We rent finishing equipment to shoe factories. Stitching leaves loose synthetic thread ends on the uppers, and workers now trim them by hand. We need a floor-standing hot-air thread blower: the worker holds the shoe in the jet, and the ends shrink back and melt.

Our machines run two shifts a day in lint and leather dust. They move between sites every few months and are handled by people who did not choose them. The outlet is set by hand, without tools, and must stay where it is left. The worker must be able to cut the heat at the outlet end. Heating must stop by itself if the air flow fails, without relying on software. Lint must be cleared without tools, and our own staff must be able to replace worn or burnt parts with ordinary keys. We also hang lamps and screens on the same stands, so whatever carries the head must have the standard VESA hole pattern.

This is a middle-priced machine: it has to earn its rent, but repairs cost us more than a fair purchase price.

| Item | Target or limit |
|---|---|
| Volume | 300 a year |
| Floor space of the stand | at most 500 × 500 mm |
| Mass | at most 30 kg |
| Outlet height, pointing down | any height from 600 to 740 mm |
| Outlet reach from the stand's middle, pointing down | at least 450 mm |
| Outlet direction | from straight down to at least 80° away from it |
| Heating power | 1,600 W |
| Air at the outlet | at least 300 °C |
| Width of the jet at the outlet | at most 35 mm |
| Supply | 220 V, 50 Hz, IEC 60320 C14 inlet, 10 A |
| Stability, outlet down, at full reach | stands under 20 N sideways or 50 N downward on the head |
| Head mounting | VESA 100: four M4 clearance holes on a 100 mm square |

# The design

**Heat at the shoe, weight at the floor**

I start with the air. Nylon and polyester threads melt at around 260 °C, hence the 300 °C. A flow of 240 L/min is 0.0048 kg/s, so 1,600 W heats it by 1,600 / (0.0048 × 1,005) = 330 K. Less flow would run the coil hotter; much more would miss 300 °C.

I could put blower and heater in the stand and lead hot air up a hose. That hose would be hot, stiff and forever flexing. A 42 mm brushless blower weighs only 75 g, so blower and heater both go in the head, and only two cables climb the arm. The blower is rated 240 L/min at 1.5 kPa. It needs 0.003 N·m at 45,000 rpm, or 14 W of its 20 W.

Next, what keeps the machine standing. The feet are on a 400 mm square, so the tipping line lies 200 mm from the middle. I plan for 24.5 kg in all and count on 21 kg of it in the stand: 21 × 9.81 × 0.2 = 41 N·m. The 2.5 kg of arm and head that can swing beyond that line, reckoned as if it all hung 0.37 m beyond it, takes back 9.1, which leaves 32 N·m. A 20 N pull at the head plate's top edge, 1.18 m up at the highest, asks 23.6. Pressing 50 N on the barrel's front edge, 600 mm out, asks 20. Most of the mass is a 498 × 498 × 8 steel base plate of 15.1 kg. At 6 mm thick it would leave only 25 N·m, too thin against 23.6 on estimated weights. At 12 mm the machine would pass 30 kg. A plate of 440 × 440 × 10 mm, 0.5 kg lighter, with feet on a 340 mm square, would leave no more than 25 either.

**A stand that is also the cabinet**

A single tube would need welded flanges and a separately hung control box. I use four quarter-round 6063 posts, 630 mm long, sawn from profile and tapped M8 at both ends. The box, folded from one blank of 1.5 mm steel, fills the gaps between them under an 8 mm aluminium top plate. A rear cover on four screws opens the box. The vent slots under it are deburred before powder coating, which alone would leave their edges sharp.

**Moving the head without re-aiming it**

The outlet has to move up and down by hand and stay level. On a single lifting link the head would tip 75° over the travel and need re-aiming each time. I choose a parallelogram, 240 mm long and 40 mm between pins, which travels from −30° to +45°. A swivelling lower link of 165 mm carries it, so the head can go round the shoe instead of the shoe round the head.

About 1.58 kg hangs at the wrist: 1.58 × 9.81 × 0.24 = 3.7 N·m, and the links add about 1. Friction alone could hold 4.7 N·m, but the worker would then lift with 9.4 / 0.24 = 39 N. A counterweight 120 mm behind the pivot would be 4 kg, swinging at elbow height. A 200 N gas spring lies inside the links instead. Its lever is 23 mm with the link level, 16.6 at the top and 20 at the bottom, giving 4.6, 3.3 and 4.0 N·m. The load falls with the cosine in nearly the same way. A screw moves the spring's lower eye, so the lever can be set from 18 to 29 mm when the load changes. Disc springs on the four pins add about 2 N·m of friction, an estimate to be tested.

The other joints are steel axles with disc springs and a lock nut or screw. Each has a washer keyed on flats, so turning the joint cannot loosen its own adjustment. With friction at 0.3 on phenolic and 0.15 on metal:

- Base and elbow swivels: about 1.5 N·m of drag; gravity does not turn them on a level floor.
- Wrist: 640 N on one phenolic washer of 9.6 mm mean radius gives 1.85 N·m, and the keyed washer brings it to 2.5. Gravity does not load it.
- Tilt: 830 N × 0.3 × 9.6 mm × 2 faces = 4.8 N·m, against an estimated 2.2 from the head.
- Roll: 2.5 N·m against 1.3.
- Barrel pivot: two cheeks together 2.6 N·m against 1.2.

Hardened 4 mm dowels end each of these turns, in curved grooves or, at the tilt, in an open notch. On the lift, steel buttons meet horns on the tie link, the parallelogram's lower bar.

The base swivel's pin carries the most. With 50 N at 600 mm and the arm's weight it sees at most 42 N·m. On its 14 mm shank that is 42,000 / 272 = 154 MPa, against a yield of about 375 MPa if the free-cutting steel is cold drawn. The sharp step between shank and journal is not in that sum; its notch effect and fatigue have to be worked out before release.

**Made by the hundred**

At 300 a year I avoid moulds. The lower link is sand-cast A356 over a core, since its arched cable channel would waste most of a billet. The lift link is a sawn 6063 channel; the tie link is folded steel. Knuckles, fork, cheeks and head plate are milled 6061. Both barrel tubes come from one octagonal extrusion, 70 mm across flats, with the screw ports in the profile. Filter ring, drawer and fan mount are printed in PA12, as they sit in the cold intake air.

The hot end is welded 304: a 50 mm tube, a flange, a grille, a spun nozzle with a 31 mm mouth and a perforated guard. The guard is 132 mm long, flush with the mouth; at 90 mm it would leave the last 42 mm of the hot nozzle bare. A mica sleeve lines the tube, and a 2 mm phenolic gasket separates the flange from the barrel. I buy the mica-card element with its thermocouple, cut-out and fuse.

**Power, and who may switch it**

The coil draws 1,600 / 220 = 7.3 A through a fused inlet with a switch, a safety relay and a solid-state relay. The heat button on the barrel lies in the safety relay's coil circuit, so it cuts the heat directly. A hard-wired interlock drops the same relay when the fan's tacho stops or the air passes 500 °C.

Two 7 mm cables, heater and signals, run up the column, through the lower link's open-bottomed channel, in a loop at the elbow, under the tie link in two clips, and in a second loop behind the plate. They are laid in with their stand-end plugs on, so a damaged cable needs no dismantling of the arm.

**Building and mending it**

Feet and posts go on the base. Top plate, column and wired box are lowered on as one unit, then come the rear cover with the inlet and the lower link. The lift is pinned with its slider at the lowest and the link at the highest, where the gas spring is slack. Tilt joint, plate and head follow, with the cables already threaded into the barrel; these are laid along the arm last. In service the barrel is swung forward and the filter drawer pulls out at its back, and the hot end comes off with four M3 screws and its plugs.

**Against the brief**

- Volume: met, though the octagonal profile comes to only about 45 m a year, so one extrusion run may have to last for years.
- Floor space: met, 498 × 498 mm.
- Mass: met at an estimated 24.5 to 26.5 kg; to be weighed.
- Outlet height: met, 528 to 817 mm.
- Reach: met, 565 mm with the link level, 495 at the top and 533 at the bottom.
- Direction: met, 90° from straight down.
- Heating power: met, 1,600 W.
- Air temperature: about 350 °C calculated before losses; to be tested with a dusty filter.
- Jet width: met, 31 mm.
- Supply: met, C14, about 7.4 A in all.
- Stability: met by calculation, 32 N·m against 23.6; to be tested.
- VESA 100: met, four 4.5 mm holes. Weight of lamps and screens: open. At 29 mm the spring gives 5.8 N·m; less 1 for the links, that balances about 2 kg at the wrist, plate and joints included. The buyer must say what theirs weigh.
- Staying put: met by calculation; the friction values are to be tested.
- Heat cut at the head and tool-free filter: met. Lint in the control box: missed, as its vents are open and its cover needs a key; they need a filter that comes off by hand. Heat stop on lost air: to be tested.
- Repair with ordinary keys: met for the hot end, blower and control box; missed for the pressed-in bushes and axles, and for the gas spring, whose lower pin is pressed in too; all need a press. I therefore have those joints stocked as ready-pressed units that change with keys, the elbow's with its gas spring in place; such spares cost more.
- Two shifts a day in lint, and moves between sites: missed for the rear cable loop, which can bend too tightly; the rest is to be tested. The blower's life at 45,000 rpm isn't shown, and its maker must state it.
- Price: not costed; parts and assembly must be priced at 300 a year before release.

Some weak spots remain. With the barrel swung level and pointing straight out, 50 N down on the nozzle asks 33 N·m against 32, and the stand would tip if the barrel's pivot did not slip first. The pivot, holding 2.6 N·m, slips under 15 N; the tip test must include this pose. With the guard flush with the mouth, so wide an end reaches less far into a shoe; how hot the guard itself gets must be measured. With several head joints at their ends at once, the rear cable loop bends to about 16 mm, too tight for a working pose. A longer loop has to be worked out, one that bends no tighter than the cable's maker allows and stays off the hot guard at the joints' ends. The model doesn't have it yet, and this holds up its release. There is no separate emergency stop beyond the heat button and the mains switch; the risk assessment must settle whether one has to be added. The gasket's temperature in long running is still to be measured.

design.py (build123d, millimetres) builds the pieces and their assembly, and ends with product, the parts list, where each made piece names the folder of its shop programs. Its other words: bodies: what moves as one, the first standing still; joins: how the copies of a body hold; joints: a tree, each at 0 in the pose drawn; holds_by: the pair that keeps a setting, or hand, or load; stops: copies that meet at the end of a range; loops: pins that close a linkage; cables: drawn only; order: each copy with the way it comes from, and how far; show: about six seconds of the product at work; in_place: wound, tied or threaded where it sits; limbs: a latch, tab or flap that bends as part of its piece; yearly: how many are made in a year; spec: the ratings, loads, sizes and flows of such a product; drives: what moves each axis; tools: tool points with their payload; tolerances: datums, sizes and fits that matter, by piece. Part 1 of 4:

FILE: design.py
"""Floor-standing hot-air thread blower: a four-post stand, a gas-lift arm set by hand, and a 1600 W blower head."""

import math
from bisect import bisect
from collections import namedtuple
from itertools import accumulate

from build123d import *


# ---- Pose and travel, degrees ----
BASE_ANGLE, BASE_TRAVEL = -75, (-90, 90)  # lower link, from straight ahead
ELBOW_ANGLE, ELBOW_TRAVEL = 94, (-150, 150)
LIFT_ANGLE, LIFT_TRAVEL = 35, (-30, 45)
WRIST_ANGLE, WRIST_TRAVEL = -5, (-90, 90)
TILT_ANGLE, TILT_TRAVEL = 6, (-45, 45)  # down is positive
ROLL_ANGLE, ROLL_TRAVEL = 15, (-90, 90)
PIVOT_ANGLE, PIVOT_TRAVEL = 0, (-5, 90)  # nozzle away from the plate is positive

# ---- Stand ----
FOOT_D, FOOT_BELL, FOOT_STUD, FOOT_TOP, FOOT_PITCH = 98, 40, 16, 92, 400
BASE_Z, BASE_W, BASE_T, BASE_R = 62, 498, 8, 80
SPARE_D, SPARE_ROWS, SPARE_PITCH = 6.6, (160, 210), 35  # four groups of holes for accessories
POST_W, POST_L, POST_PITCH, POST_CORE, POST_WALL, POST_THREAD = 40, 630, 192, 6.8, 1.8, 22
POST_SLOT, POST_CHAMBER, POST_SLOT_FLOOR = 8, 20, 6  # slot 8 profile
TOP_W, TOP_T = POST_PITCH + POST_W, 8
EDGE_BREAK = 0.5  # chamfer on both faces: round base plate and top plate, and at the base's spare holes
TOP_Z = BASE_Z + BASE_T + POST_L

# ---- Control box ----
BOX_W, BOX_H, BOX_T, BOX_BEND, BOX_LIP = 226, 108, 1.5, 1.5, 22
BOX_SIDE = POST_PITCH - POST_W - 1  # each wall fills the gap between two posts
BOX_SCREW_OUT, BOX_SCREW_ALONG = 99, 56
BOX_SCREWS = [(x, y) for a in (-BOX_SCREW_ALONG, BOX_SCREW_ALONG) for x, y in ((-BOX_SCREW_OUT, a), (BOX_SCREW_OUT, a), (a, BOX_SCREW_OUT))]
PANEL_AT, PANEL_CUT, PANEL_CUT_R, PANEL_SCREW = (6, 58), 68, 7, 36
SOCKETS_AT, SOCKET_HOLE, PLUG_OUT, PLUG_UP = ((-46, 20), (-63, 36)), 14.2, 17, 22  # heater, signals
SOCKET_FLATS = 13  # across the two flats of a socket's hole, which keep it from turning
HATCH_W, HATCH_H, COVER_W, COVER_H, COVER_R = 116, 78, 147, 100, 4  # the rear wall's opening and its cover
COVER_SCREWS = [(x, BOX_H / 2 + z) for x in (-67, 67) for z in (-30, 30)]
INLET_AT, COVER_EARTH_AT = (-30, 52), (35, 30)
VENT_W, VENT_L, VENT_PITCH, VENT_COUNT = 4, 40, 9, 5
REAR_VENT_AT, FLOOR_VENT_AT = (35, 65), (-70, 0)
SINK_AT, SINK_W, SINK_L, SINK_H, SINK_BACK, SINK_FIN, SINK_FOOT, SINK_FINS = (-70, 0), 50, 70, 24, 6, 2, 10, 6
SINK_SCREW = SINK_W / 2 + SINK_FOOT / 2
RELAY_AT, RELAY_L, RELAY_W, RELAY_H, RELAY_PITCH, RELAY_EAR, RELAY_TAB = (5, 5), 32, 27, 28, 48, 2, 8
SUPPLY_AT, EARTH_AT, TOP_EARTH_AT = (72, -5), (15, 70), (15, 35)

# ---- Controller ----
BEZEL_W, BEZEL_H, BEZEL_R, BEZEL_FACE, BEZEL_ROOM = 80, 8, 3, 2.5, 66
OVERLAY_W, OVERLAY_L, OVERLAY_T = 58, 68, 0.5
DISPLAY_Y, DISPLAY_W, DISPLAY_L, WINDOW_T, WINDOW_LAP = 18, 48, 17, 1, 1.5
KEYS = [*[(x, y, 9) for y in (-3, -14) for x in (-19, 0, 19)], (-14, -25, 14), (14, -25, 14)]  # x, y, width
KEY_L, KEY_PLAY, KEY_PROUD = 5, 0.6, 1
KEY_ROOT, KEY_TONGUE, KEY_TONGUE_W, KEY_SWING = 11, 0.8, 3, 4  # a key's tongue: its root from the key's middle, its section, and degrees of bend
KEY_SIDES = [1] * 7 + [-1]  # the way each tongue runs along x
KEY_FRAME, KEY_SLIT, KEY_PIP_D, KEY_PIP_Z = 2, 1.1, 2.8, 2  # each pip stands 0.5 off its switch
KEY_PLATE = [(-26.5, 3), (-26.5, -22), (-24.5, -22), (-24.5, -31), (24.5, -31), (24.5, -22), (32, -22), (32, 3)]  # clear of the board's posts
BOARD_W, BOARD_R, BOARD_T, BOARD_Z, BOARD_HOLE, BOARD_POST = 66, 6, 1.6, -3.5, 3.2, 6.5
BOARD_SCREWS = [(x, y) for x in (-29, 29) for y in (-27, 27)]
PLUG_PITCH = {"XH": 2.5, "PH": 2}  # JST series
PLUG_KINDS = {"head": ("XH", 6), "supply": ("XH", 3), "ssr": ("PH", 2), "relay": ("XH", 2),
              "harness": ("XH", 6), "motor": ("XH", 4), "button": ("PH", 2), "probe": ("XH", 2)}  # series and ways: no two leads of one board have the same plug
BOARD_PLUGS = {"head": (-28.5, 0), "supply": (28.5, 13), "ssr": (28.5, 0), "relay": (28.5, -13)}

# ---- Arm foot and swivels ----
ARM_FOOT_D, ARM_FOOT_H, ARM_FOOT_RIM, ARM_FOOT_NECK, ARM_FOOT_SHOULDER, ARM_FOOT_FLARE = 100, 28, 7, 52, 13, 10
ARM_FOOT_FLOOR, PILOT_D, PILOT_L, COLUMN_SCREW_R = 6, 20, 3, 15
HUB_D, COLUMN_L, COLUMN_BORE, COLUMN_BORE_L = 44, 138, 18, 90
BUSH_BORE, BUSH_D, BUSH_L, BUSH_FLANGE, BUSH_T = 20, 23, 21.5, 30, 1.5
SPINDLE_L, SPINDLE_PLAY, SHANK_D, SHANK_L, SHANK_PRESS = 21, 0.05, 14, 16, 0.05
BUSH_SEAT_L, WEB_T, WEB_HOLE, NUT_WELL = 20.5, 3, 11, 22  # a web in each hub lies between the bush and the tension nut's well
SWIVEL_FACE = BUSH_T + BUSH_SEAT_L + WEB_T
DOWEL_D, DOWEL_L, DOWEL_IN, DOWEL_PRESS, GROOVE_W, GROOVE_H = 4, 14, 10.5, 0.02, 4.4, 3  # a hardened dowel in a curved groove ends each turn
LONG_DOWEL_L, SWIVEL_STOP_R, SWIVEL_STOP_IN, SWIVEL_GROOVE_H, KEY_DOWEL_OUT = 24, 17.2, 18.5, 4.5, 0.8

# ---- Lower link: rows are x, half width, top ----
LOWER_L, LOWER_RIM, LOWER_WALL, HUB_H, BOSS_TOP, BOSS_ROOT, HUB_EDGE, DRAFT = 165, 7, 6.5, 38, 39, 3, 4, 1.5
LOWER_ROWS = [(0, 19, 31), (30, 19, 31), (60, 18, 32), (88, 18, 32), (118, 18, 30), (142, 18, 27), (LOWER_L, 18, 26)]
LOWER_FULL, CHANNEL_END = 4, 26  # the cable channel ends this far from each axis
LID_X, LID_L, LID_W, LID_T = 78, 52, 36, 2  # the cover that keeps the cables in the channel
LID_SCREWS = [(LID_X + x, y) for x in (-19, 19) for y in (-14.5, 14.5)]

# ---- Lift ----
LIFT_L, LIFT_SPAN, PIVOT_X, PIVOT_Z = 240, 40, 14, 67  # parallelogram, and its upper rear pin on the elbow knuckle
KNUCKLE_W, KNUCKLE_R, KNUCKLE_BASE, KNUCKLE_BACK, KNUCKLE_FRONT, KNUCKLE_ROOT, KNUCKLE_SHOULDER = 26, 9, 7, -17, 16, 5.5, 12
LIFT_W, LIFT_WALL, LIFT_ROOF, LIFT_END, LIFT_CROWN, LIFT_EDGE, LIFT_SKIRT, LIFT_TAPER = 40, 3, 9.5, 14, 1.5, 5, 22, 45
TIE_W, TIE_T, TIE_BEND, TIE_EAR, TIE_FLOOR, TIE_SIDE, TIE_NOTCH, TIE_TAPER = 33, 2, 2, 8, 12, 18, 16, 32
PIN_D, PIN_PLAY, PIN_HEAD, PIN_HEAD_T, PIN_THREAD = 6, 0.05, 12, 2, 9
PIVOT_COVER_D, PIVOT_COVER_T = 26, 3
SLEEVE_D, SLEEVE_PRESS, SLEEVE_FLANGE, SLEEVE_FLOAT, SLEEVE_PROUD = 9, 0.08, 15, 0.3, 0.4  # acetal bushes
SLEEVE_PRESSED_BORE, SLEEVE_MOUTH = 6.1, 0.3  # bore and lead-in of the bushes that are pressed in, which closes them to a running fit on the pin
LIFT_STOP_AT = (70, -8)  # a screw in each side of the lift link holds a stop button inside it
LIFT_STOP_D, LIFT_STOP_T, LIFT_STOP_SPIGOT, LIFT_STOP_IN = 10, 4, 6, 2.7
HORN_OVER, HORN_BACK, HORN_R, KNUCKLE_RELIEF = 5, 40, 2, 3  # the tie link's horns, which the buttons meet; degrees by which the knuckles stay clear
SPRING_X, SPRING_DROP, SPRING_DROPS, EYE_SLOT = 2, 23, (18, 29), 6.6  # lower eye, from the upper rear pin
ADJUST_X, ADJUST_L, ADJUST_KEY = -9, 25, 5  # balance screw; its key goes in from above with the arm at its lowest
ADJUST_SPOT_D, ADJUST_SPOT_Z = 7, 66  # spot face in the knuckle's sloping back, on which the key's hole starts
POCKET_W, POCKET_BACK, POCKET_TOP, POCKET_H, POCKET_R = 14, -15, -5.3, 30.2, 3.2
MOUTH_X, MOUTH_TOP, MOUTH_H = 4, -1.5, 37  # the pocket's mouth clears the spring's eye at every setting and lift
SLIDER_H, SLIDER_PLAY, SLIDER_NOSE, SLIDER_BEVEL = 11, 0.2, 5.5, 1.5  # the bevels clear the pocket's corners at the lowest setting
CLIPS_AT, CLIP_W, CLIP_L, CLIP_H, CABLE_D, CABLE_APART = (70, 170), 28, 10, 9.5, 7, 16
STRAP_W, STRAP_T, STRAP_HEAD, CABLE_ROOM = 3.6, 1.2, (4.6, 6.4, 6.2), 3.6  # cable ties: their head's height, length and width, and their radius round a cable
COLUMN_STRAP_Z, COLUMN_STRAP_ANGLE = 66, -95

# ---- Wrist ----
WRIST_X, WRIST_Z, WRIST_NOSE, WRIST_FACE, WRIST_WAIST, WRIST_SLOT = 32, -22, 15, 15.5, (-7, -17, 5.2), (6.5, -15)
FRICTION_D, FRICTION_T, WRIST_STOP_R, WRIST_SEAT = 26, 1, 9, 14
BLOCK_H, BLOCK_W, TILT_X, INSIDE_R = 27, 18, 30, 5.5
FORK_EAR, FORK_GAP, FORK_L = 4.5, 14, 26
BRAKE_T, BRAKE_PLAY, THRUST_D, THRUST_PROUD = 2, 0.2, 14, 0.8
FORK_FAST = BLOCK_W / 2 + FRICTION_T  # inner faces of the two ears
FORK_FREE = -FORK_FAST - BRAKE_T - SLEEVE_FLOAT
THRUST_L = SLEEVE_FLOAT + FORK_EAR + THRUST_PROUD

# ---- Axles of the joints that are set by hand ----
# Each is pressed into its link. A lock nut, or in the cheeks a screw, sets the friction through disc springs and a washer that is keyed on the axle's flats, so that the joint cannot turn it.
AXLE_D, AXLE_PLAY, AXLE_PRESS, AXLE_HEAD, AXLE_HEAD_T, AXLE_WELL = 10, 0.05, 0.035, 11.8, 2, 12
KNURL_PITCH, KNURL_L = 0.5, 3  # the tilt axle's short seat has a straight knurl, DIN 82 RAA, which holds it while its lock nut is set
AXLE_FLATS, AXLE_FLATS_L, AXLE_THREAD, AXLE_THREAD_L, RUN_OUT = 8.4, 2.5, 8, 13.5, 2
KEYED_D, KEYED_T, KEYED_PLAY, KEYED_IN = 18, 1.5, 0.2, 1  # the flats reach 1 into the washer; the rest is room for wear

# ---- Disc springs, DIN 2093: outside, inside, thickness, fitted height, how many in series; the torques are those at a friction of 0.3 on phenolic and 0.15 on greased metal ----
PIN_DISC = (12.5, 6.2, 0.5, 0.65, 4)  # free 0.85, 240 N over 0.8 of travel: the four pins hold the lift with 2.2 N m
SWIVEL_DISC = (16, 8.2, 0.6, 0.72, 3)  # free 1.05, 400 N: base and elbow drag with 1.5 N m
WRIST_DISC = (16, 8.2, 0.9, 1.09, 3)  # free 1.25, 640 N: wrist and roll hold 2.5 N m, against the head's 1.3 on the roll
AXLE_DISC = (16, 8.2, 0.9, 1.04, 3)  # free 1.25, 830 N: the tilt holds 4.8 N m, against the head's 2.2
CHEEK_DISC = (12.5, 6.2, 0.5, 0.6, 3)  # free 0.85, 285 N: the two cheeks hold 2.6 N m, against the barrel's 1.2
SHIM_T, PIN_WASHER = 0.5, 0.8
PIN_OUT = SLEEVE_PROUD + SHIM_T + PIN_DISC[3] * PIN_DISC[4]

# ---- Head plate and cheeks ----
PLATE_W, PLATE_T, PLATE_R, VESA, VESA_D = 115, 4, 4, 100, 4.5  # VESA MIS-D 100
DIMPLES, DIMPLE_H = (89, 54), 3
DISH_D, DISH_H, PLATE_BOSS, PLATE_H = 60, 7, 60, 13.2
CHEEK_D, CHEEK_T, CHEEK_OUT, CHEEK_Y, CHEEK_NECK, CHEEK_FOOT, CHEEK_FOOT_H, CHEEK_SCREW, CHEEK_ROOT = 35, 9, 44, -3, 16, 40, 6, 15, 4
CHEEK_RING, CHEEK_RING_H, CHEEK_WELL, CHEEK_FLOOR = 27, 1, 15, 2.5
CHEEK_AXLE_BORE, CHEEK_AXLE_IN, CHEEK_KEYED_D, CHEEK_FRICTION_D, CHEEK_STOP_R = 6.2, 5, 14.4, 34, 11

# ---- Barrel: z is measured up from the cheeks' axis ----
BARREL_W, BARREL_WALL, BARREL_EDGE, SEAM = 70, 2.4, 2, 0.5
CAP_TOP, CAP_H, RING_H, UPPER_L, LOWER_BARREL_L = 7, 15, 5, 49, 99
CAP_Z = CAP_TOP - CAP_H
FILTER_Z, MOUNT_Z = CAP_Z - RING_H, CAP_Z - 2 * RING_H
UPPER_Z = MOUNT_Z - UPPER_L
BARREL_Z = UPPER_Z - LOWER_BARREL_L
GRILLE_D, GRILLE_PITCH, GRILLE_RINGS, CAP_ROOM, CAP_ROOF = 4, 5.2, 3, 38, 2
NOTCH_W, NOTCH_H = 10, 3
TIE_SCREW_L, TIE_SCREW_R, TIE_SCREW_WELL, TIE_SCREW_WELL_H, PORT_D = 80, 28.5, 8, 5, 7.5  # four M4 screws from the cap into ports of the lower barrel
CORNER_R, CORNER_PORT_D, PORT_THREAD = 34.3, 6.2, 13  # four M3 screws from the heater's flange into ports in the barrel's corners
FILTER_W, FILTER_L, FILTER_T, FILTER_LEDGE, SPOKE_W = 30, 42, 3, 1.5, 1.6
DRAWER_W, DRAWER_FRONT, DRAWER_FLOOR, DRAWER_PLAY = 33, -23, 1.4, 0.25
FINGER_T, FINGER_SLIT, FINGER_ROOT, FINGER_TIP, DETENT_Y, DETENT_R, DETENT_OUT = 1.2, 1, 33, 23.5, 25.5, 2, 0.7  # the drawer's two catches
PULL_W, PULL_OUT, PULL_H, PULL_T = 24, 5, 18, 2
CUP_D, CUP_BORE, CUP_FLOOR, MOTOR_Z = 49, 43, 3, -24  # the fan mount's cup, which also centres it between the barrel's ports
BUTTON_Z, BUTTON_HOLE, FACE_SCREW_X, FACE_SCREW_Z = -134, 12.2, 10, (-80, -150)
HEAD_BOARD_W, HEAD_BOARD_L, HEAD_BOARD_HOLE, HEAD_BOARD_WINDOW, STANDOFF_L = 30, 80, 2.7, 13, 10
HEAD_BOARD_Z = sum(FACE_SCREW_Z) / 2
HEAD_PLUGS = {"motor": (0, 28), "harness": (0, 19), "button": (7, -5), "probe": (0, -30)}
SIDE_PLUG_Z = 3  # fan and thermocouple plug in along the board, from the barrel's two mouths
ENTRY_Z, ENTRY_X, ENTRY_SEAT, ENTRY_SEAT_H, BARREL_EARTH_Z = -82, 7.3, 0.4, 18, -148  # cord bushings, their milled seat, and the earth screw

# ---- Hot end ----
GASKET_T, GASKET_BORE, FLANGE_T = 2, 60, 3
GASKET_Z = BARREL_Z - GASKET_T
FLANGE_Z = GASKET_Z - FLANGE_T
ELEMENT_SCREW_R, GASKET_RELIEF = 28.2, 4.4  # the element's two screws and the earth screw, tapped in the flange
TUBE_D, TUBE_WALL, TUBE_L, SLIP = 50, 1, 100, 0.2
TUBE_Z = GASKET_Z - TUBE_L
MICA_BORE, MICA_D, MICA_L = 46, 47.4, 99.5
OUTLET_T, OUTLET_RIM, OUTLET_RING, OUTLET_RING_W, OUTLET_HUB, OUTLET_SPOKES, OUTLET_SPOKE_W = 1, 41, 26, 1.5, 10, 6, 2
GUARD_D, GUARD_T, GUARD_L, GUARD_HOLE, GUARD_AROUND, GUARD_ROWS, GUARD_ROW_PITCH, GUARD_GAP = 62, 0.8, 132, 5.2, 24, 18, 7.2, 0.2
NOZZLE_T, NOZZLE_L, NOZZLE_SLEEVE, NOZZLE_LAP, NOZZLE_TIP, NOZZLE_MOUTH, NOZZLE_LIP_R, NOZZLE_KNEE = 0.8, 48, 22, 14, 38, 31, 2, 30

# ---- Mica-card heater, as sold; it hangs from its base, whose underside is z = 0 ----
CARD_W, CARD_T, CARD_L = 45, 0.8, 92
COIL_R, COIL_D, COIL_TOP, COIL_PITCH, COIL_TURNS = 18.5, 5, -26, 8, 8
BAR_W, BAR_T, HEADER_L, HEADER_W, HEADER_H, HEADER_WALL, HEADER_IN, POLE_PITCH = 7.6, 4, 22, 9, 16, 1.2, 8, 6.5
HEADER_RIDGE, LATCH_W, LATCH_T, ELEMENT_PLUG_H = 0.7, 6, 1, 10
SENSOR_R, FUSE_D, FUSE_L, CUT_OUT_SIZE = 10, 4, 11, (7, 3.5, 18)  # fuse and cut-out lie on the cards inside the first turn
RIVET_D, RIVET_HEAD, RIVET_HEAD_T, RIVET_PITCH = 2, 3.6, 0.6, 14  # each is riveted to the card at both ends
DOVETAIL_X, DOVETAIL_W, DOVETAIL_H = 18, 4, 2  # two tails of one card lie in the base

# ---- Through-flow blower, as sold; its inlet face is z = 0 ----
BLOWER_D, BLOWER_BORE, BLOWER_EYE, BLOWER_FACE, BLOWER_L, BLOWER_SCREW_R = 42, 38, 26, 5, 28, 17.5
MOTOR_D, MOTOR_TOP, MOTOR_L, SHAFT_D, VANES, VANE_T = 25, -17, 38, 3, 5, 1.2
IMPELLER_D, IMPELLER_Z, BLADES, BLADE_T = 36, -15, 7, 0.8

# ---- Solid-state relay, as sold ----
SSR_L = 60  # length
SSR_W = 45  # width
SSR_H = 23  # height
SSR_BASE = 3  # metal base's thickness
SSR_PITCH = 47.6  # between the two mounting holes
SSR_HOLE = 4.5  # mounting hole, and slot at the other end
SSR_TY = 12.7  # terminals, from the middle line
SSR_M1 = 4  # mains terminal screws, M
SSR_M2 = 3  # control terminal screws, M

# ---- Power supply, as sold ----
PSU_L = 78  # length
PSU_W = 51  # width
PSU_H = 28  # height
PSU_HOLES = [[-27.5, 0], [27.5, 0]]  # threaded holes in the base, x and y
PSU_THREAD = 3  # their thread
PSU_SCREW_IN = 2  # how deep a screw may enter the base
PSU_ENDS = 5  # screw terminals
PSU_PITCH = 7.62  # terminals, centre to centre
PSU_STEP = 14  # length of the terminals' end
PSU_VENTS = [6, 4]  # ventilation holes along and across
PSU_VENT_X = -7.0  # middle of the ventilation holes
PSU_FAN = []  # fan diameter; none if it cools by itself

# ---- Mains inlet, IEC 60320 C14, with switch and fuse, as sold ----
IEC_W = 50  # overall width
IEC_H = 51.5  # overall height
IEC_CORE = 31  # width of the flange without its screw lugs
IEC_T = 3  # flange thickness
IEC_CUT_W = 27.5  # cut-out width
IEC_CUT_H = 47.5  # cut-out height
IEC_CUT_R = 2  # largest corner radius of the cut-out
IEC_SCREWS = [-20, 20]  # screws from the middle, along x
IEC_SCREW = 3.4  # screw hole, countersunk for M3
IEC_INLET_Y = -13.5  # middle of the inlet from the middle of the cut-out
IEC_FUSE_Y = [0.3]  # middle of the fuse drawer; none without a fuse
IEC_SWITCH_Y = 14  # middle of the switch
IEC_TILT = 9  # the rocker's tilt to either side
IEC_BEHIND = 24  # depth of the body behind the panel's outside
IEC_TAB = 4.8  # tab width, 0.8 thick
IEC_TAB_L = 8  # tab length

# ---- Gas spring, as sold ----
STRUT_L = 260  # length extended, between the eyes' middles
STRUT_STROKE = 100  # stroke
STRUT_ROD = 6  # rod diameter
STRUT_TUBE = 15  # tube diameter
STRUT_BODY = 130  # tube length
STRUT_PIN = 6.1  # hole in the eye
STRUT_EYE = 12  # eye's outer diameter
STRUT_T = 6  # eye's thickness
STRUT_END = 16  # eye's middle to its shoulder

# ---- Cord bushing, as sold ----
GRIP_HOLE = 12.7  # panel hole, diameter
GRIP_FLATS = 11.4  # panel hole, across its two flats
GRIP_PANEL = 2.4  # thickest panel; the thinnest is 0.8
GRIP_HEAD = 15.7  # head, largest width
GRIP_HEAD_T = 6.6  # head stands out from the panel
GRIP_LENGTH = 16.5  # length in all
GRIP_CORD_W = 7.2  # cord width
GRIP_CORD_H = 7.2  # cord height; equal to the width if round

# ---- Standard parts ----
PITCH = {2.5: 0.45, 3: 0.5, 4: 0.7, 5: 0.8, 6: 1, 8: 1.25, 16: 2}
TAP_DRILL = {2.5: 2.05, 3: 2.5, 4: 3.3, 5: 4.2, 6: 5, 8: 6.8, 16: 14}
CLEAR = {2.5: 2.9, 3: 3.4, 4: 4.5, 5: 5.5, 6: 6.6, 8: 9}
CAP_HEAD = {3: (5.5, 2.5), 4: (7, 3), 5: (8.5, 4), 6: (10, 5), 8: (13, 6)}  # ISO 4762: head, key
BUTTON_HEAD = {2.5: (4.7, 1.4, 1.5), 3: (5.7, 1.65, 2), 4: (7.6, 2.2, 2.5), 6: (10.5, 3.3, 4)}  # ISO 7380: head, height, key
SUNK_HEAD = {3: (6.72, 2), 4: (8.96, 2.5), 8: (17.92, 5)}  # ISO 10642: head, key
CLINCH = {3: (4.2, 6.3, 1.5), 4: (5.4, 7.9, 2)}  # self-clinching nuts: hole, body, height
TOOTHED = {3: (3.2, 6, 0.4), 4: (4.3, 8, 0.5)}  # DIN 6798 A: inside, outside, thickness
NUT = {3: (5.5, 2.4), 4: (7, 3.2), 8: (13, 6.8, 2.4), 12: (14, 3), 14: (17, 2.5), 16: (24, 8)}  # across flats, height, collar
LEAD_IN, DRILL_POINT = 0.3, 0.3  # chamfer of a bore; height of a 118 degree point, in diameters

X, Y, Z = Vector(1, 0, 0), Vector(0, 1, 0), Vector(0, 0, 1)
UP, DOWN = (Align.CENTER, Align.CENTER, Align.MIN), (Align.CENTER, Align.CENTER, Align.MAX)


# ======== Drawing aids ========
def polar(r, degrees):
    return r * math.cos(math.radians(degrees)), r * math.sin(math.radians(degrees))


def square(pitch, other=None):
    return [(x * pitch / 2, y * (other or pitch) / 2) for x in (-1, 1) for y in (-1, 1)]


def chain(steps):
    """A face from arcs (start, middle, end) and points, with straight lines between them."""
    edges = []
    for step, after in zip(steps, steps[1:] + steps[:1]):
        if len(step) == 3 and (step[0] - step[2]).length > 1e-6:
            edges.append(Edge.make_three_point_arc(*step))
        if (step[-1] - after[0]).length > 1e-6:
            edges.append(Edge.make_line(step[-1], after[0]))
    face = Face(Wire(edges))
    return face if face.normal_at().Z > 0 else -face


def outline(*corners):
    """A face through corners (x, y) or (x, y, radius)."""
    points, steps = [Vector(c[0], c[1]) for c in corners], []
    for k, corner in enumerate(corners):
        here = points[k]
        if len(corner) == 2 or not corner[2]:
            steps.append((here,))
            continue
        back, ahead = (points[k - 1] - here).normalized(), (points[(k + 1) % len(points)] - here).normalized()
        half = math.radians(back.get_angle(ahead)) / 2
        leg, bulge = corner[2] / math.tan(half), corner[2] / math.sin(half) - corner[2]
        steps.append((here + back * leg, here + (back + ahead).normalized() * bulge, here + ahead * leg))
    return chain(steps)


def belt(*wheels):
    """The face inside a belt laid anticlockwise round wheels (x, y, radius); a negative radius is a hollow, 0 a sharp corner."""
    normals = [math.atan2(b[1] - a[1], b[0] - a[0]) - math.acos((a[2] - b[2]) / math.dist(a[:2], b[:2])) for a, b in zip(wheels, wheels[1:] + wheels[:1])]
    steps = []
    for k, (x, y, r) in enumerate(wheels):
        start, sense = normals[k - 1], math.copysign(1, r)
        wrap = sense * ((sense * (normals[k] - start)) % math.tau)
        steps.append(tuple(Vector(x + r * math.cos(start + wrap * f), y + r * math.sin(start + wrap * f)) for f in ((0, 0.5, 1) if r else (0,))))
    return chain(steps)


def octagon(width=BARREL_W, edge=BARREL_EDGE):
    return outline(*[(*polar(width / 2 / math.cos(math.pi / 8), 22.5 + 45 * k), edge) for k in range(8)])


def turned(*corners, mode=Mode.ADD):
    """Revolves the half section (radius, z[, fillet]) about Z."""
    revolve(Plane.XZ * outline(*corners), Axis.Z, mode=mode)


Bore = namedtuple("Bore", "kind at along d depth through sink", defaults=(False, None))  # kind: drill, ream, tap or flat; sink: the countersink's diameter


def drilled_depth(hole):
    """How far the drill's full diameter goes in a blind hole."""
    return hole.depth + {"tap": 2 * PITCH.get(hole.d, 0), "ream": 1}.get(hole.kind, 0)


def core_size(hole):
    return TAP_DRILL[hole.d] if hole.kind == "tap" else round(hole.d - 0.2, 1) if hole.kind == "ream" and hole.d <= 13 else hole.d - 0.5 if hole.kind == "ream" else hole.d


def sink_size(hole):
    """Tapped and reamed holes have a lead-in, unless they give their own."""
    return hole.sink if hole.sink is not None else round(hole.d + 2 * LEAD_IN, 1) if hole.kind in ("tap", "ream") else 0


def bore(holes):
    for hole in holes:
        r, core, deep, sink = hole.d / 2, core_size(hole) / 2, drilled_depth(hole), sink_size(hole) / 2
        mouth = [(sink, 0), (r, sink - r)] if sink else [(r, 0)]
        if hole.through or hole.kind == "flat":
            end = [(r, hole.depth), (0, hole.depth)]
        else:
            end = [*([(r, hole.depth), (core, hole.depth)] if core < r else []), (core, deep), (0, deep + 2 * core * DRILL_POINT)]
        place = Plane(hole.at, z_dir=hole.along)
        revolve(place * (Plane.XZ * outline((0, 0), *mouth, *end)), Axis(hole.at, hole.along), mode=Mode.SUBTRACT)


Groove = namedtuple("Groove", "plane r middle travel depth")  # plane: on the face, z out of it; middle: degrees from its x


def groove_arc(groove):
    """Where the cutter's centre starts and ends, so that the dowel meets the ends at the limits of travel."""
    half = (groove.travel[1] - groove.travel[0]) / 2 - math.degrees((GROOVE_W - DOWEL_D) / 2 / groove.r)
    return groove.middle - half, groove.middle + half


def groove_face(groove):
    start, end = groove_arc(groove)
    at, tip = lambda r, a: Vector(*polar(r, a)), lambda a, sense: Vector(*polar(groove.r, a)) + Vector(*polar(GROOVE_W / 2, a + sense * 90))
    outer, inner = groove.r + GROOVE_W / 2, groove.r - GROOVE_W / 2
    return groove.plane * chain([(at(outer, start), at(outer, groove.middle), at(outer, end)), (at(outer, end), tip(end, 1), at(inner, end)),
                                 (at(inner, end), at(inner, groove.middle), at(inner, start)), (at(inner, start), tip(start, -1), at(outer, start))])


def cut_groove(groove):
    extrude(groove_face(groove), groove.depth, dir=-groove.plane.z_dir, mode=Mode.SUBTRACT)


def dowel_seat(at, along, depth=DOWEL_IN, through=False, d=DOWEL_D):
    return Bore("ream", at, along, d - DOWEL_PRESS, depth, through)


def hex_socket(z, key, depth):
    with Locations((0, 0, z - depth)):
        add(Solid.extrude(outline(*[polar(key / math.sqrt(3), 60 * k) for k in range(6)]), Z * (depth + 1)), mode=Mode.SUBTRACT)


def double_d(d, flats):
    """A circle with two flats, which lie along x."""
    with BuildSketch() as shape:
        Circle(d / 2)
        Rectangle(d, flats, mode=Mode.INTERSECT)
    return shape.sketch


def threaded_end(face):
    """The half section of an axle's end, beyond the face that its keyed washer lies on."""
    r, m, shoulder = (AXLE_D - AXLE_PLAY) / 2, AXLE_THREAD / 2, face + KEYED_IN
    end, lead = shoulder + AXLE_THREAD_L, 0.6 * PITCH[AXLE_THREAD]
    return [(r, shoulder - 0.2), (r - 0.2, shoulder), (m, shoulder), (m, end - lead), (m - lead, end), (0, end)]


def cut_flats(face):
    with Locations(*[(0, s * (AXLE_FLATS + AXLE_D) / 2, face + KEYED_IN) for s in (-1, 1)]):
        Box(AXLE_D, AXLE_D, AXLE_FLATS_L, align=DOWN, mode=Mode.SUBTRACT)


# ======== Stand ========
BASE_HOLES = [*[Bore("tap", (x, y, BASE_T), -Z, FOOT_STUD, BASE_T, True) for x, y in square(FOOT_PITCH)],
              *[Bore("drill", (x, y, BASE_T), -Z, CLEAR[8], BASE_T, True) for x, y in square(POST_PITCH)]]
SPARE_HOLES = [Bore("drill", (x, y, BASE_T), -Z, SPARE_D, BASE_T, True) for row in SPARE_ROWS for x, y in square(2 * row, SPARE_PITCH) + square(SPARE_PITCH, 2 * row)]


def make_base_plate():
    with BuildPart() as plate:
        with BuildSketch():
            RectangleRounded(BASE_W, BASE_W, BASE_R)
        extrude(amount=BASE_T)
        bore(SPARE_HOLES)
        chamfer(plate.faces().filter_by(Axis.Z).edges(), EDGE_BREAK)
        bore(BASE_HOLES)
    return plate.part


def post_section():
    """A 40 x 40 quarter-round profile about its core, with a slot in each flat face."""
    flat, wall = -POST_W / 2, POST_WALL
    lip, half, web = flat + wall, POST_CHAMBER / 2, wall / math.sqrt(2)
    chamber = [(POST_SLOT / 2, flat), (POST_SLOT / 2, lip, 0.4), (half, lip, 0.5), (half, -half - web, 0.5), (POST_SLOT_FLOOR - web, -POST_SLOT_FLOOR, 0.5)]
    hollow = [(half + wall, lip), (POST_W, lip), (POST_W, POST_W - web), (POST_SLOT_FLOOR, POST_SLOT_FLOOR - web), (POST_SLOT_FLOOR, web - POST_SLOT_FLOOR), (half + wall, web - half - wall)]
    with BuildSketch() as hollows:
        add(outline(*hollow))
        with Locations((flat, flat)):
            Circle(POST_W - wall, mode=Mode.INTERSECT)
        fillet(hollows.vertices(), 0.6)
    with BuildSketch() as section:
        with Locations((flat, flat)):
            Circle(POST_W)
            Rectangle(POST_W, POST_W, align=Align.MIN, mode=Mode.INTERSECT)
        fillet(section.vertices(), 1)
        for face in (outline(*chamber, *[(-c[0], *c[1:]) for c in chamber[::-1]]), hollows.sketch.face()):
            add([face, face.mirror(Plane((0, 0, 0), z_dir=(1, -1, 0)))], mode=Mode.SUBTRACT)
        add(outline((lip, lip, 0.5), (-half - wall, lip, 0.5), (-half - wall, -half - wall, 0.5), (lip, -half - wall, 0.5)), mode=Mode.SUBTRACT)
        Circle(POST_CORE / 2, mode=Mode.SUBTRACT)
    return section.sketch


POST_HOLES = [Bore("tap", (0, 0, 0), Z, 8, POST_THREAD), Bore("tap", (0, 0, POST_L), -Z, 8, POST_THREAD)]


def make_post():
    with BuildPart() as post:
        extrude(post_section(), POST_L, dir=Z)
        bore(POST_HOLES)
    return post.part


COLUMN_SCREWS = [polar(COLUMN_SCREW_R, a) for a in (90, 210, 330)]
TOP_HOLES = [*[Bore("drill", (x, y, TOP_T), -Z, CLEAR[8], TOP_T, True, SUNK_HEAD[8][0]) for x, y in square(POST_PITCH)],
             *[Bore("drill", (x, y, TOP_T), -Z, CLEAR[4], TOP_T, True, SUNK_HEAD[4][0]) for x, y in BOX_SCREWS],
             *[Bore("drill", (x, y, TOP_T), -Z, CLEAR[6], TOP_T, True) for x, y in COLUMN_SCREWS],
             Bore("drill", (0, 0, TOP_T), -Z, PILOT_D, TOP_T, True),
             Bore("tap", (*TOP_EARTH_AT, 0), Z, 4, TOP_T, True)]  # earth screw, covered by the arm's foot


def make_top_plate():
    with BuildPart() as plate:
        with BuildSketch():
            RectangleRounded(TOP_W, TOP_W, POST_W)
        extrude(amount=TOP_T)
        chamfer(plate.faces().filter_by(Axis.Z).edges(), EDGE_BREAK)
        bore(TOP_HOLES)
    return plate.part


# ======== Control box ========
def along_y(centre, pitch):
    return [(centre[0], centre[1] + s * pitch / 2) for s in (-1, 1)]


SINK_SCREWS = [(SINK_AT[0] + s * SINK_SCREW, SINK_AT[1]) for s in (-1, 1)]
SUPPLY_SCREWS = [(SUPPLY_AT[0] - y, SUPPLY_AT[1] + x) for x, y in PSU_HOLES]


def vents(centre):
    with BuildSketch() as slots:
        with Locations(centre):
            with GridLocations(VENT_PITCH, 0, VENT_COUNT, 1):
                SlotOverall(VENT_L, VENT_W, rotation=90)
    return slots.sketch


def box_floor_holes():
    with BuildSketch() as holes:
        add(vents(FLOOR_VENT_AT))
        with Locations(*SINK_SCREWS, *along_y(RELAY_AT, RELAY_PITCH)):
            Circle(CLEAR[4] / 2)
        with Locations(EARTH_AT):  # press-in stud M4
            Circle(2)
        with Locations(*SUPPLY_SCREWS):
            Circle(CLEAR[3] / 2)
    return holes.sketch


def box_front_holes():
    """In x and height."""
    with BuildSketch() as holes:
        with Locations(PANEL_AT):
            RectangleRounded(PANEL_CUT, PANEL_CUT, PANEL_CUT_R)
            with GridLocations(2 * PANEL_SCREW, 2 * PANEL_SCREW, 2, 2):
                Circle(CLEAR[3] / 2)
        with Locations(*SOCKETS_AT):
            add(double_d(SOCKET_HOLE, SOCKET_FLATS))
    return holes.sketch


def box_rear_holes():
    """In x and height"""
    with BuildSketch() as holes:
        with Locations((0, BOX_H / 2)):
            RectangleRounded(HATCH_W, HATCH_H, COVER_R)
        with Locations(*COVER_SCREWS):
            Circle(CLINCH[4][0] / 2)
    return holes.sketch


def make_control_box():
    out, inside, wide = BOX_W / 2, BOX_W / 2 - BOX_T, BOX_BEND + BOX_T
    lipped = [(out, 0, wide), (out, BOX_H, wide), (out - BOX_LIP, BOX_H), (out - BOX_LIP, BOX_H - BOX_T), (inside, BOX_H - BOX_T, BOX_BEND), (inside, BOX_T, BOX_BEND)]
    plain = [(out, 0, wide), (out, BOX_H), (inside, BOX_H), (inside, BOX_T, BOX_BEND)]
    across = lambda side: [(-c[0], *c[1:]) for c in side[::-1]]
    with BuildPart() as box:
        extrude(Plane.XZ * outline(*lipped, *across(lipped)), BOX_SIDE / 2, both=True)
        extrude(Plane.YZ * outline(*lipped, *across(plain)), BOX_SIDE / 2, both=True)
        extrude(box_floor_holes(), BOX_T, dir=Z, mode=Mode.SUBTRACT)
        extrude(Plane.XZ.offset(out) * box_front_holes(), BOX_T, dir=Y, mode=Mode.SUBTRACT)
        extrude(Plane.XZ.offset(-out) * box_rear_holes(), BOX_T, dir=-Y, mode=Mode.SUBTRACT)
        bore([Bore("drill", (x, y, BOX_H), -Z, CLINCH[4][0], BOX_T, True) for x, y in BOX_SCREWS])
    return box.part


def make_rear_cover():
    """Drawn in x and height; z = 0 is its outside. It opens the box for service, and carries the inlet"""
    with BuildPart() as cover:
        with BuildSketch():
            with Locations((0, BOX_H / 2)):
                RectangleRounded(COVER_W, COVER_H, COVER_R)
            add(vents(REAR_VENT_AT), mode=Mode.SUBTRACT)
            with Locations(*COVER_SCREWS):
                Circle(CLEAR[4] / 2, mode=Mode.SUBTRACT)
            with Locations(COVER_EARTH_AT):  # press-in stud M4
                Circle(2, mode=Mode.SUBTRACT)
            with Locations(INLET_AT):
                RectangleRounded(IEC_CUT_W, IEC_CUT_H, 1, mode=Mode.SUBTRACT)
                with Locations(*[(x, 0) for x in IEC_SCREWS]):
                    Circle(CLEAR[3] / 2, mode=Mode.SUBTRACT)
        extrude(amount=BOX_T)
    return cover.part


def sink_section():
    """Fins down, over the floor's vents"""
    pitch = (SINK_W - SINK_FIN) / (SINK_FINS - 1)
    with BuildSketch() as section:
        add(outline(*[(s * x, z, r) for s in (1, -1) for x, z, r in [(SINK_W / 2 + SINK_FOOT, 0, 0.5), (SINK_W / 2 + SINK_FOOT, SINK_BACK, 0.5), (SINK_W / 2, SINK_BACK, 0.5), (SINK_W / 2, SINK_H, 0.5)][::s]]))
        with Locations((0, (SINK_H - SINK_BACK) / 2 - 1)):
            with GridLocations(pitch, 0, SINK_FINS - 1, 1):
                RectangleRounded(pitch - SINK_FIN, SINK_H - SINK_BACK + 2, 1.5, mode=Mode.SUBTRACT)
    return section.sketch


SINK_HOLES = [*[Bore("tap", (0, s * SSR_PITCH / 2, SINK_H), -Z, 4, SINK_BACK, True) for s in (-1, 1)], *[Bore("tap", (s * SINK_SCREW, 0, 0), Z, 4, SINK_BACK, True) for s in (-1, 1)]]


def make_heat_sink():
    with BuildPart() as sink:
        extrude(Plane.XZ * sink_section(), SINK_L / 2, both=True)
        bore(SINK_HOLES)
    return sink.part


def key_shapes(grown=0):
    with BuildSketch() as keys:
        for x, y, width in KEYS:
            with Locations((x, y)):
                SlotOverall(width + 2 * grown, KEY_L + 2 * grown)
    return keys.sketch


def window_shape(grown=0):
    with BuildSketch() as window:
        with Locations((0, DISPLAY_Y)):
            RectangleRounded(DISPLAY_W + 2 * grown, DISPLAY_L + 2 * grown, 1 + grown)
    return window.sketch


def make_bezel():
    """z = 0 lies on the box's front."""
    face, seat = BEZEL_H - BEZEL_FACE, BEZEL_H - OVERLAY_T
    with BuildPart() as bezel:
        with BuildSketch():
            RectangleRounded(BEZEL_W, BEZEL_W, BEZEL_R)
        extrude(amount=BEZEL_H)
        chamfer(bezel.faces().sort_by(Axis.Z)[-1].edges(), 1.5)
        with BuildSketch():
            RectangleRounded(BEZEL_ROOM, BEZEL_ROOM, PANEL_CUT_R)
        extrude(amount=face, mode=Mode.SUBTRACT)
        with BuildSketch(Plane.XY.offset(seat)):
            RectangleRounded(OVERLAY_W + 0.6, OVERLAY_L + 0.6, 2.3)
        extrude(amount=OVERLAY_T, mode=Mode.SUBTRACT)
        extrude(key_shapes(KEY_PLAY), BEZEL_H, dir=Z, mode=Mode.SUBTRACT)
        extrude(window_shape(), BEZEL_H, dir=Z, mode=Mode.SUBTRACT)
        extrude(Plane.XY.offset(seat) * window_shape(WINDOW_LAP + 0.3), WINDOW_T, dir=-Z, mode=Mode.SUBTRACT)
        with Locations(*[(x, y, BOARD_Z) for x, y in BOARD_SCREWS]):
            Cylinder(BOARD_POST / 2, face - BOARD_Z, align=UP)
        bore([Bore("flat", (x, y, BOARD_Z), Z, 2.3, face - BOARD_Z) for x, y in BOARD_SCREWS])  # pilots of tapping screws 2.9
        bore([Bore("flat", (x, y, 0), Z, 4, 5.5) for x, y in square(2 * PANEL_SCREW)])  # heat-set inserts M3
    return bezel.part


def overlay_shape():
    with BuildSketch() as overlay:
        RectangleRounded(OVERLAY_W, OVERLAY_L, 2)
        add([key_shapes(KEY_PLAY), window_shape()], mode=Mode.SUBTRACT)
    return overlay.sketch


def flat_piece(shape, thickness):
    with BuildPart() as piece:
        extrude(shape, thickness, dir=Z)
    return piece.part


def make_overlay():
    return flat_piece(overlay_shape(), OVERLAY_T)


def make_display_window():
    return flat_piece(window_shape(WINDOW_LAP), WINDOW_T)


def make_key_plate():
    """Eight keys, each on a tongue that bends onto its switch; drawn in the bezel's frame."""
    top = BEZEL_H - BEZEL_FACE
    low = top - KEY_FRAME
    with BuildPart() as plate:
        extrude(Plane.XY.offset(low) * outline(*[(x, y, 0.8) for x, y in KEY_PLATE]), KEY_FRAME, dir=Z)
        for (x, y, width), side in zip(KEYS, KEY_SIDES):
            from_root = (Align.MAX if side > 0 else Align.MIN, Align.CENTER, Align.MIN)
            with Locations((x + side * KEY_ROOT, y, low)):
                Box(KEY_ROOT + width / 2 + KEY_SLIT, KEY_L + 2 * KEY_SLIT, KEY_FRAME, align=from_root, mode=Mode.SUBTRACT)
                Box(KEY_ROOT, KEY_TONGUE_W, KEY_TONGUE, align=from_root)
            with Locations((x, y, low)):
                Cylinder(KEY_PIP_D / 2, low - KEY_PIP_Z, align=DOWN)
        extrude(Plane.XY.offset(low) * key_shapes(), BEZEL_H + KEY_PROUD - low, dir=Z)
        fillet(plate.edges().group_by(Axis.Z)[-1], 0.6)
    return plate.part


def make_control_board():
    with BuildPart() as board:
        with BuildSketch():
            RectangleRounded(BOARD_W, BOARD_W, BOARD_R)
            with Locations(*BOARD_SCREWS):
                Circle(BOARD_HOLE / 2, mode=Mode.SUBTRACT)
        extrude(amount=BOARD_T)
    return board.part


# ======== Arm foot and swivels ========
ARM_FOOT_SECTION = [(0, -PILOT_L), (PILOT_D / 2 - 0.6, -PILOT_L), (PILOT_D / 2 - 0.1, 0.5 - PILOT_L), (PILOT_D / 2 - 0.1, 0), (ARM_FOOT_D / 2, 0),
                    (ARM_FOOT_D / 2, ARM_FOOT_RIM, 3), (ARM_FOOT_NECK / 2, ARM_FOOT_SHOULDER, ARM_FOOT_FLARE), (ARM_FOOT_NECK / 2, ARM_FOOT_H, 1),
                    (HUB_D / 2 + 0.6, ARM_FOOT_H), (HUB_D / 2 + 0.1, ARM_FOOT_H - 0.5), (HUB_D / 2 + 0.1, ARM_FOOT_FLOOR), (0, ARM_FOOT_FLOOR)]
ARM_FOOT_HOLES = [Bore("drill", (x, y, ARM_FOOT_FLOOR), -Z, CLEAR[6], ARM_FOOT_FLOOR, True) for x, y in COLUMN_SCREWS]


def make_arm_foot():
    with BuildPart() as foot:
        turned(*ARM_FOOT_SECTION)
        bore(ARM_FOOT_HOLES)
    return foot.part


COLUMN_SECTION = [(0, 0), (HUB_D / 2 - 1, 0), (HUB_D / 2, 1), (HUB_D / 2, COLUMN_L - 0.5), (HUB_D / 2 - 0.5, COLUMN_L), (0, COLUMN_L)]
COLUMN_BORES = [Bore("drill", (0, 0, 0), Z, COLUMN_BORE, COLUMN_BORE_L), Bore("ream", (0, 0, COLUMN_L), -Z, SHANK_D, SHANK_L + 1, sink=SHANK_D + 1)]
COLUMN_HOLES = [Bore("tap", (x, y, 0), Z, 6, 14) for x, y in COLUMN_SCREWS]
COLUMN_GROOVE = Groove(Plane((0, 0, COLUMN_L), -Y, Z), SWIVEL_STOP_R, 0, BASE_TRAVEL, SWIVEL_GROOVE_H)


def make_column():
    with BuildPart() as column:
        turned(*COLUMN_SECTION)
        bore(COLUMN_BORES + COLUMN_HOLES)
        cut_groove(COLUMN_GROOVE)
    return column.part


def swivel_pin_section():
    """Shank below z = 0; above it the journal, and the end that takes the tension nut"""
    shank, journal = (SHANK_D + SHANK_PRESS) / 2, (BUSH_BORE - SPINDLE_PLAY) / 2
    return [(0, -SHANK_L), (shank - 0.4, -SHANK_L), (shank, 1 - SHANK_L), (shank, 0), (journal, 0), (journal, SPINDLE_L - 1), (journal - 0.6, SPINDLE_L),
            ((AXLE_D - AXLE_PLAY) / 2, SPINDLE_L), *threaded_end(SWIVEL_FACE)]


def make_swivel_pin():
    with BuildPart() as pin:
        turned(*swivel_pin_section())
        cut_flats(SWIVEL_FACE)
    return pin.part


# ======== Lower link ========
def arch(x, half, top, power):
    """The link's section across X: flat on the rim, full and round above it, leaning in by the draft."""
    high = top - LOWER_RIM
    lean = math.tan(math.radians(DRAFT + 0.5)) * high
    turns = [k * math.pi / 400 for k in range(401)]
    rise = [math.sin(t) ** (2 / power) if 0 < k < 400 else 0 for k, t in enumerate(turns)]
    fine = [Vector(x, (half - lean * r) * math.copysign(abs(math.cos(t)) ** (2 / power), math.cos(t)), LOWER_RIM + high * r) for t, r in zip(turns, rise)]
    run = [0, *accumulate((b - a).length for a, b in zip(fine, fine[1:]))]
    spots = [(bisect(run, s := run[-1] * k / 12) - 1, s) for k in range(1, 12)]
    points = [fine[0], *(fine[i] + (fine[i + 1] - fine[i]) * ((s - run[i]) / (run[i + 1] - run[i])) for i, s in spots), fine[-1]]
    ways = [Vector(0, -lean, way * high).normalized() * (run[-1] / 12) for way in (1, -1)]
    return Wire([Edge.make_spline(points, ways, parameters=list(range(13)), scale=False), Edge.make_line(fine[0], fine[-1])])


def hub_section(bottom, top, top_edge, bottom_edge=0):
    """A cast hub, widest at the link's rim."""
    at = lambda z: HUB_D / 2 - abs(z - LOWER_RIM) * math.tan(math.radians(DRAFT))
    return [(0, bottom), *([(at(bottom), bottom, bottom_edge)] if bottom < LOWER_RIM else []), (HUB_D / 2, LOWER_RIM), (at(top), top, top_edge), (0, top)]


def make_lower_channel():
    """The room for the cables, open downward from end to end, so that they are laid in with their plugs on"""
    lean = math.tan(math.radians(DRAFT + 0.5))
    with BuildPart() as channel:
        add(Solid.make_loft([arch(x, half - LOWER_WALL, top - LOWER_WALL + 0.5, LOWER_FULL).translate((0, 0, -0.5)) for x, half, top in LOWER_ROWS]))
        with Locations((0, 0, 0), (LOWER_L, 0, 0)):
            Cone(CHANNEL_END, CHANNEL_END + BOSS_TOP * lean, BOSS_TOP, align=UP, mode=Mode.SUBTRACT)
        fillet(channel.faces().filter_by(GeomType.CONE).edges().filter_by(GeomType.BSPLINE), 2)
    return channel.part

def make_lower_body(stock=0):
    """The link's outside, with stock on the two bearing faces."""
    with BuildPart() as body:
        add(Solid.make_loft([arch(*row, LOWER_FULL) for row in LOWER_ROWS]))
        turned(*hub_section(-stock, HUB_H, HUB_EDGE))
        add(Solid.revolve(Plane.XZ * outline(*hub_section(LOWER_RIM, BOSS_TOP + stock, 0)), 360, Axis.Z).moved(Pos(LOWER_L, 0, 0) * Rot(0, 0, 90)))
        fillet(body.edges().filter_by(GeomType.BSPLINE).sort_by_distance((LOWER_L - HUB_D / 2, 0, BOSS_TOP))[0], BOSS_ROOT)
    return body.part


LOWER_SEATS = [Bore("flat", (0, 0, 0), Z, BUSH_D, BUSH_SEAT_L, sink=BUSH_D + 1), Bore("flat", (LOWER_L, 0, BOSS_TOP), -Z, BUSH_D, BUSH_SEAT_L, sink=BUSH_D + 1)]
LOWER_STOPS = [dowel_seat((SWIVEL_STOP_R, 0, 0), Z, SWIVEL_STOP_IN), dowel_seat((LOWER_L - SWIVEL_STOP_R, 0, BOSS_TOP), -Z, SWIVEL_STOP_IN)]
NUT_WELLS = [Bore("flat", (0, 0, HUB_H), -Z, NUT_WELL, HUB_H - BUSH_SEAT_L - WEB_T), Bore("flat", (LOWER_L, 0, LOWER_RIM), Z, NUT_WELL, BOSS_TOP - LOWER_RIM - BUSH_SEAT_L - WEB_T)]
WEB_HOLES = [Bore("drill", (0, 0, BUSH_SEAT_L), Z, WEB_HOLE, WEB_T, True), Bore("drill", (LOWER_L, 0, BOSS_TOP - BUSH_SEAT_L), -Z, WEB_HOLE, WEB_T, True)]
LOWER_HOLES = [Bore("tap", (x, y, LOWER_RIM), Z, 3, 7) for x, y in LID_SCREWS]


def make_lower_link():
    body, channel = make_lower_body(), make_lower_channel()
    with BuildPart() as link:
        add(body)
        add(channel, mode=Mode.SUBTRACT)
        bore(LOWER_SEATS + NUT_WELLS + WEB_HOLES + LOWER_STOPS + LOWER_HOLES)
    return link.part


def make_channel_cover():
    """Lies under the lower link's rim, z = 0; its ends are rounded for the cables"""
    with BuildPart() as cover:
        with BuildSketch():
            with Locations((LID_X, 0)):
                RectangleRounded(LID_L, LID_W, 4)
        extrude(amount=-LID_T)
        fillet(cover.faces().filter_by(Axis.Z).edges(), 0.6)
        bore([Bore("drill", (x, y, 0), -Z, CLEAR[3], LID_T, True) for x, y in LID_SCREWS])
    return cover.part


# ======== Lift ========
def roof_wheel(lift, end, reach, r):
    """A wheel of radius r, tangent to the knuckle's face that just clears the lift link's roof at that lift; end is -1 at the elbow and 1 at the wrist."""
    normal = 90 + lift - end * (KNUCKLE_RELIEF + math.degrees(math.acos(LIFT_ROOF / LIFT_END) - math.acos(KNUCKLE_R / LIFT_END)))
    nx, nz = polar(1, normal)
    return reach, (KNUCKLE_R - r - nx * reach) / nz, r


def elbow_profile():
    """In x and z, from the middle of the underside."""
    x, z, r = roof_wheel(LIFT_TRAVEL[1], -1, KNUCKLE_BACK + KNUCKLE_SHOULDER - PIVOT_X, KNUCKLE_SHOULDER)
    root, out = KNUCKLE_BASE + KNUCKLE_ROOT, HUB_D / 2 + 2
    return belt((-out, 1, 0), (out, 1, 0), (out, KNUCKLE_BASE, 0), (KNUCKLE_FRONT + KNUCKLE_ROOT, root, -KNUCKLE_ROOT), (PIVOT_X, PIVOT_Z - LIFT_SPAN, KNUCKLE_R),
                (PIVOT_X, PIVOT_Z, KNUCKLE_R), (PIVOT_X + x, PIVOT_Z + z, r), (KNUCKLE_BACK - KNUCKLE_ROOT, root, -KNUCKLE_ROOT), (-out, KNUCKLE_BASE, 0))


def slider_pocket(top=POCKET_TOP, height=POCKET_H):
    """In y and z"""
    high, low = PIVOT_Z + top, PIVOT_Z + top - height
    return outline(*[(s * POCKET_W / 2, z, POCKET_R) for s, z in ((-1, high), (-1, low), (1, low), (1, high))])


def slider_guide():
    """In x and z: the slot that the slider's pin runs in"""
    return belt(*[(PIVOT_X + SPRING_X, PIVOT_Z - drop, PIN_D / 2 + 0.05) for drop in SPRING_DROPS])


ELBOW_TRIM = KNUCKLE_BASE + KNUCKLE_ROOT + 1  # the base's cylinder reaches this high
ELBOW_GROOVE = Groove(Plane((0, 0, 0), -X, -Z), SWIVEL_STOP_R, 0, ELBOW_TRAVEL, SWIVEL_GROOVE_H)
ELBOW_HOLES = [Bore("ream", (0, 0, 0), Z, SHANK_D, SHANK_L + 1, sink=SHANK_D + 1),
               *[Bore("ream", (PIVOT_X, -KNUCKLE_W / 2, z), Y, PIN_D, KNUCKLE_W, True) for z in (PIVOT_Z, PIVOT_Z - LIFT_SPAN)],
               Bore("flat", (PIVOT_X + ADJUST_X, 0, PIVOT_Z + KNUCKLE_R), -Z, ADJUST_SPOT_D, PIVOT_Z + KNUCKLE_R - ADJUST_SPOT_Z),
               Bore("drill", (PIVOT_X + ADJUST_X, 0, ADJUST_SPOT_Z), -Z, ADJUST_KEY, ADJUST_SPOT_Z - PIVOT_Z - POCKET_TOP + 1, True)]


def make_elbow_knuckle():
    with BuildPart() as knuckle:
        extrude(Plane.XZ * elbow_profile(), KNUCKLE_W / 2, both=True)
        turned((HUB_D / 2, 0), (HUB_D, 0), (HUB_D, ELBOW_TRIM), (HUB_D / 2, ELBOW_TRIM), mode=Mode.SUBTRACT)
        Cylinder(HUB_D / 2, KNUCKLE_BASE, align=UP)
        extrude(Plane.YZ.offset(PIVOT_X + POCKET_BACK) * slider_pocket(), HUB_D, dir=X, mode=Mode.SUBTRACT)
        extrude(Plane.YZ.offset(PIVOT_X + MOUTH_X) * slider_pocket(MOUTH_TOP, MOUTH_H), HUB_D, dir=X, mode=Mode.SUBTRACT)
        extrude(Plane.XZ * slider_guide(), KNUCKLE_W / 2, both=True, mode=Mode.SUBTRACT)
        cut_groove(ELBOW_GROOVE)
        bore(ELBOW_HOLES)
    return knuckle.part


def slider_plan():
    """About the pin, in x and y"""
    back, half, fork = POCKET_BACK - SPRING_X, (POCKET_W - SLIDER_PLAY) / 2, EYE_SLOT / 2
    return outline((back, -half), (SLIDER_NOSE, -half), (SLIDER_NOSE, -fork), (-STRUT_EYE / 2 - 1, -fork, 2.2), (-STRUT_EYE / 2 - 1, fork, 2.2), (SLIDER_NOSE, fork), (SLIDER_NOSE, half), (back, half))


SLIDER_HOLES = [Bore("tap", (ADJUST_X - SPRING_X, 0, SLIDER_H / 2), -Z, 5, SLIDER_H, True), dowel_seat((0, (SLIDER_PLAY - POCKET_W) / 2, 0), Y, POCKET_W - SLIDER_PLAY, True, PIN_D)]


def make_spring_slider():
    with BuildPart() as slider:
        extrude(slider_plan(), SLIDER_H / 2, both=True)
        sides = slider.edges().group_by(Axis.Z)[0].filter_by(Axis.X).sort_by(Axis.Y)
        chamfer([sides[0], sides[-1]], SLIDER_BEVEL)
        bore(SLIDER_HOLES)
    return slider.part


def lift_section():
    """A crowned channel, in y and z."""
    half, inside = LIFT_W / 2, LIFT_W / 2 - LIFT_WALL
    crown = (half ** 2 + LIFT_CROWN ** 2) / (2 * LIFT_CROWN)
    with BuildSketch() as section:
        add(outline((-half, -LIFT_SKIRT), (half, -LIFT_SKIRT), (half, LIFT_END + 1), (-half, LIFT_END + 1)))
        with Locations((0, LIFT_END - crown)):
            Circle(crown, mode=Mode.INTERSECT)
        fillet(section.vertices().group_by(Axis.Y)[-1], LIFT_EDGE)
        add(outline((-inside, -LIFT_SKIRT), (inside, -LIFT_SKIRT), (inside, LIFT_ROOF, 1.5), (-inside, LIFT_ROOF, 1.5)), mode=Mode.SUBTRACT)
        fillet(section.vertices().group_by(Axis.Y)[0], 1)
    return section.sketch


def lift_side():
    """Round ends that taper into the skirt, in x and z; top and bottom run clear of the channel."""
    return belt((0, 0, LIFT_END), (LIFT_TAPER, -LIFT_SKIRT - 1, 0), (LIFT_L - LIFT_TAPER, -LIFT_SKIRT - 1, 0), (LIFT_L, 0, LIFT_END), (LIFT_L / 2, LIFT_END + 8, 0))


def pin_holes(width):
    return [Bore("ream", (x, width / 2, 0), -Y, SLEEVE_D, width, True, 0) for x in (0, LIFT_L)]


LIFT_HOLES = [*pin_holes(LIFT_W), Bore("ream", (LIFT_STOP_AT[0], LIFT_W / 2, LIFT_STOP_AT[1]), -Y, LIFT_STOP_SPIGOT, LIFT_W, True, 0)]


def make_lift_link():
    with BuildPart() as link:
        extrude(Plane.YZ.offset(-LIFT_END - 1) * lift_section(), LIFT_L + 2 * LIFT_END + 2, dir=X)
        extrude(Plane.XZ * lift_side(), LIFT_W, both=True, mode=Mode.INTERSECT)
        bore(LIFT_HOLES)
    return link.part


LIFT_STOP_SECTION = [(0, -LIFT_STOP_T), (LIFT_STOP_D / 2, -LIFT_STOP_T), (LIFT_STOP_D / 2, 0), ((LIFT_STOP_SPIGOT - PIN_PLAY) / 2, 0),
                     ((LIFT_STOP_SPIGOT - PIN_PLAY) / 2, LIFT_STOP_IN - LEAD_IN), ((LIFT_STOP_SPIGOT - PIN_PLAY) / 2 - LEAD_IN, LIFT_STOP_IN), (0, LIFT_STOP_IN)]
LIFT_STOP_HOLE = Bore("tap", (0, 0, LIFT_STOP_IN), -Z, 4, LIFT_STOP_IN + LIFT_STOP_T, True)


def make_lift_stop():
    """Its head seats on the inside of the lift link's wall, z = 0, and its spigot takes the load"""
    with BuildPart() as stop:
        turned(*LIFT_STOP_SECTION)
        bore([LIFT_STOP_HOLE])
    return stop.part
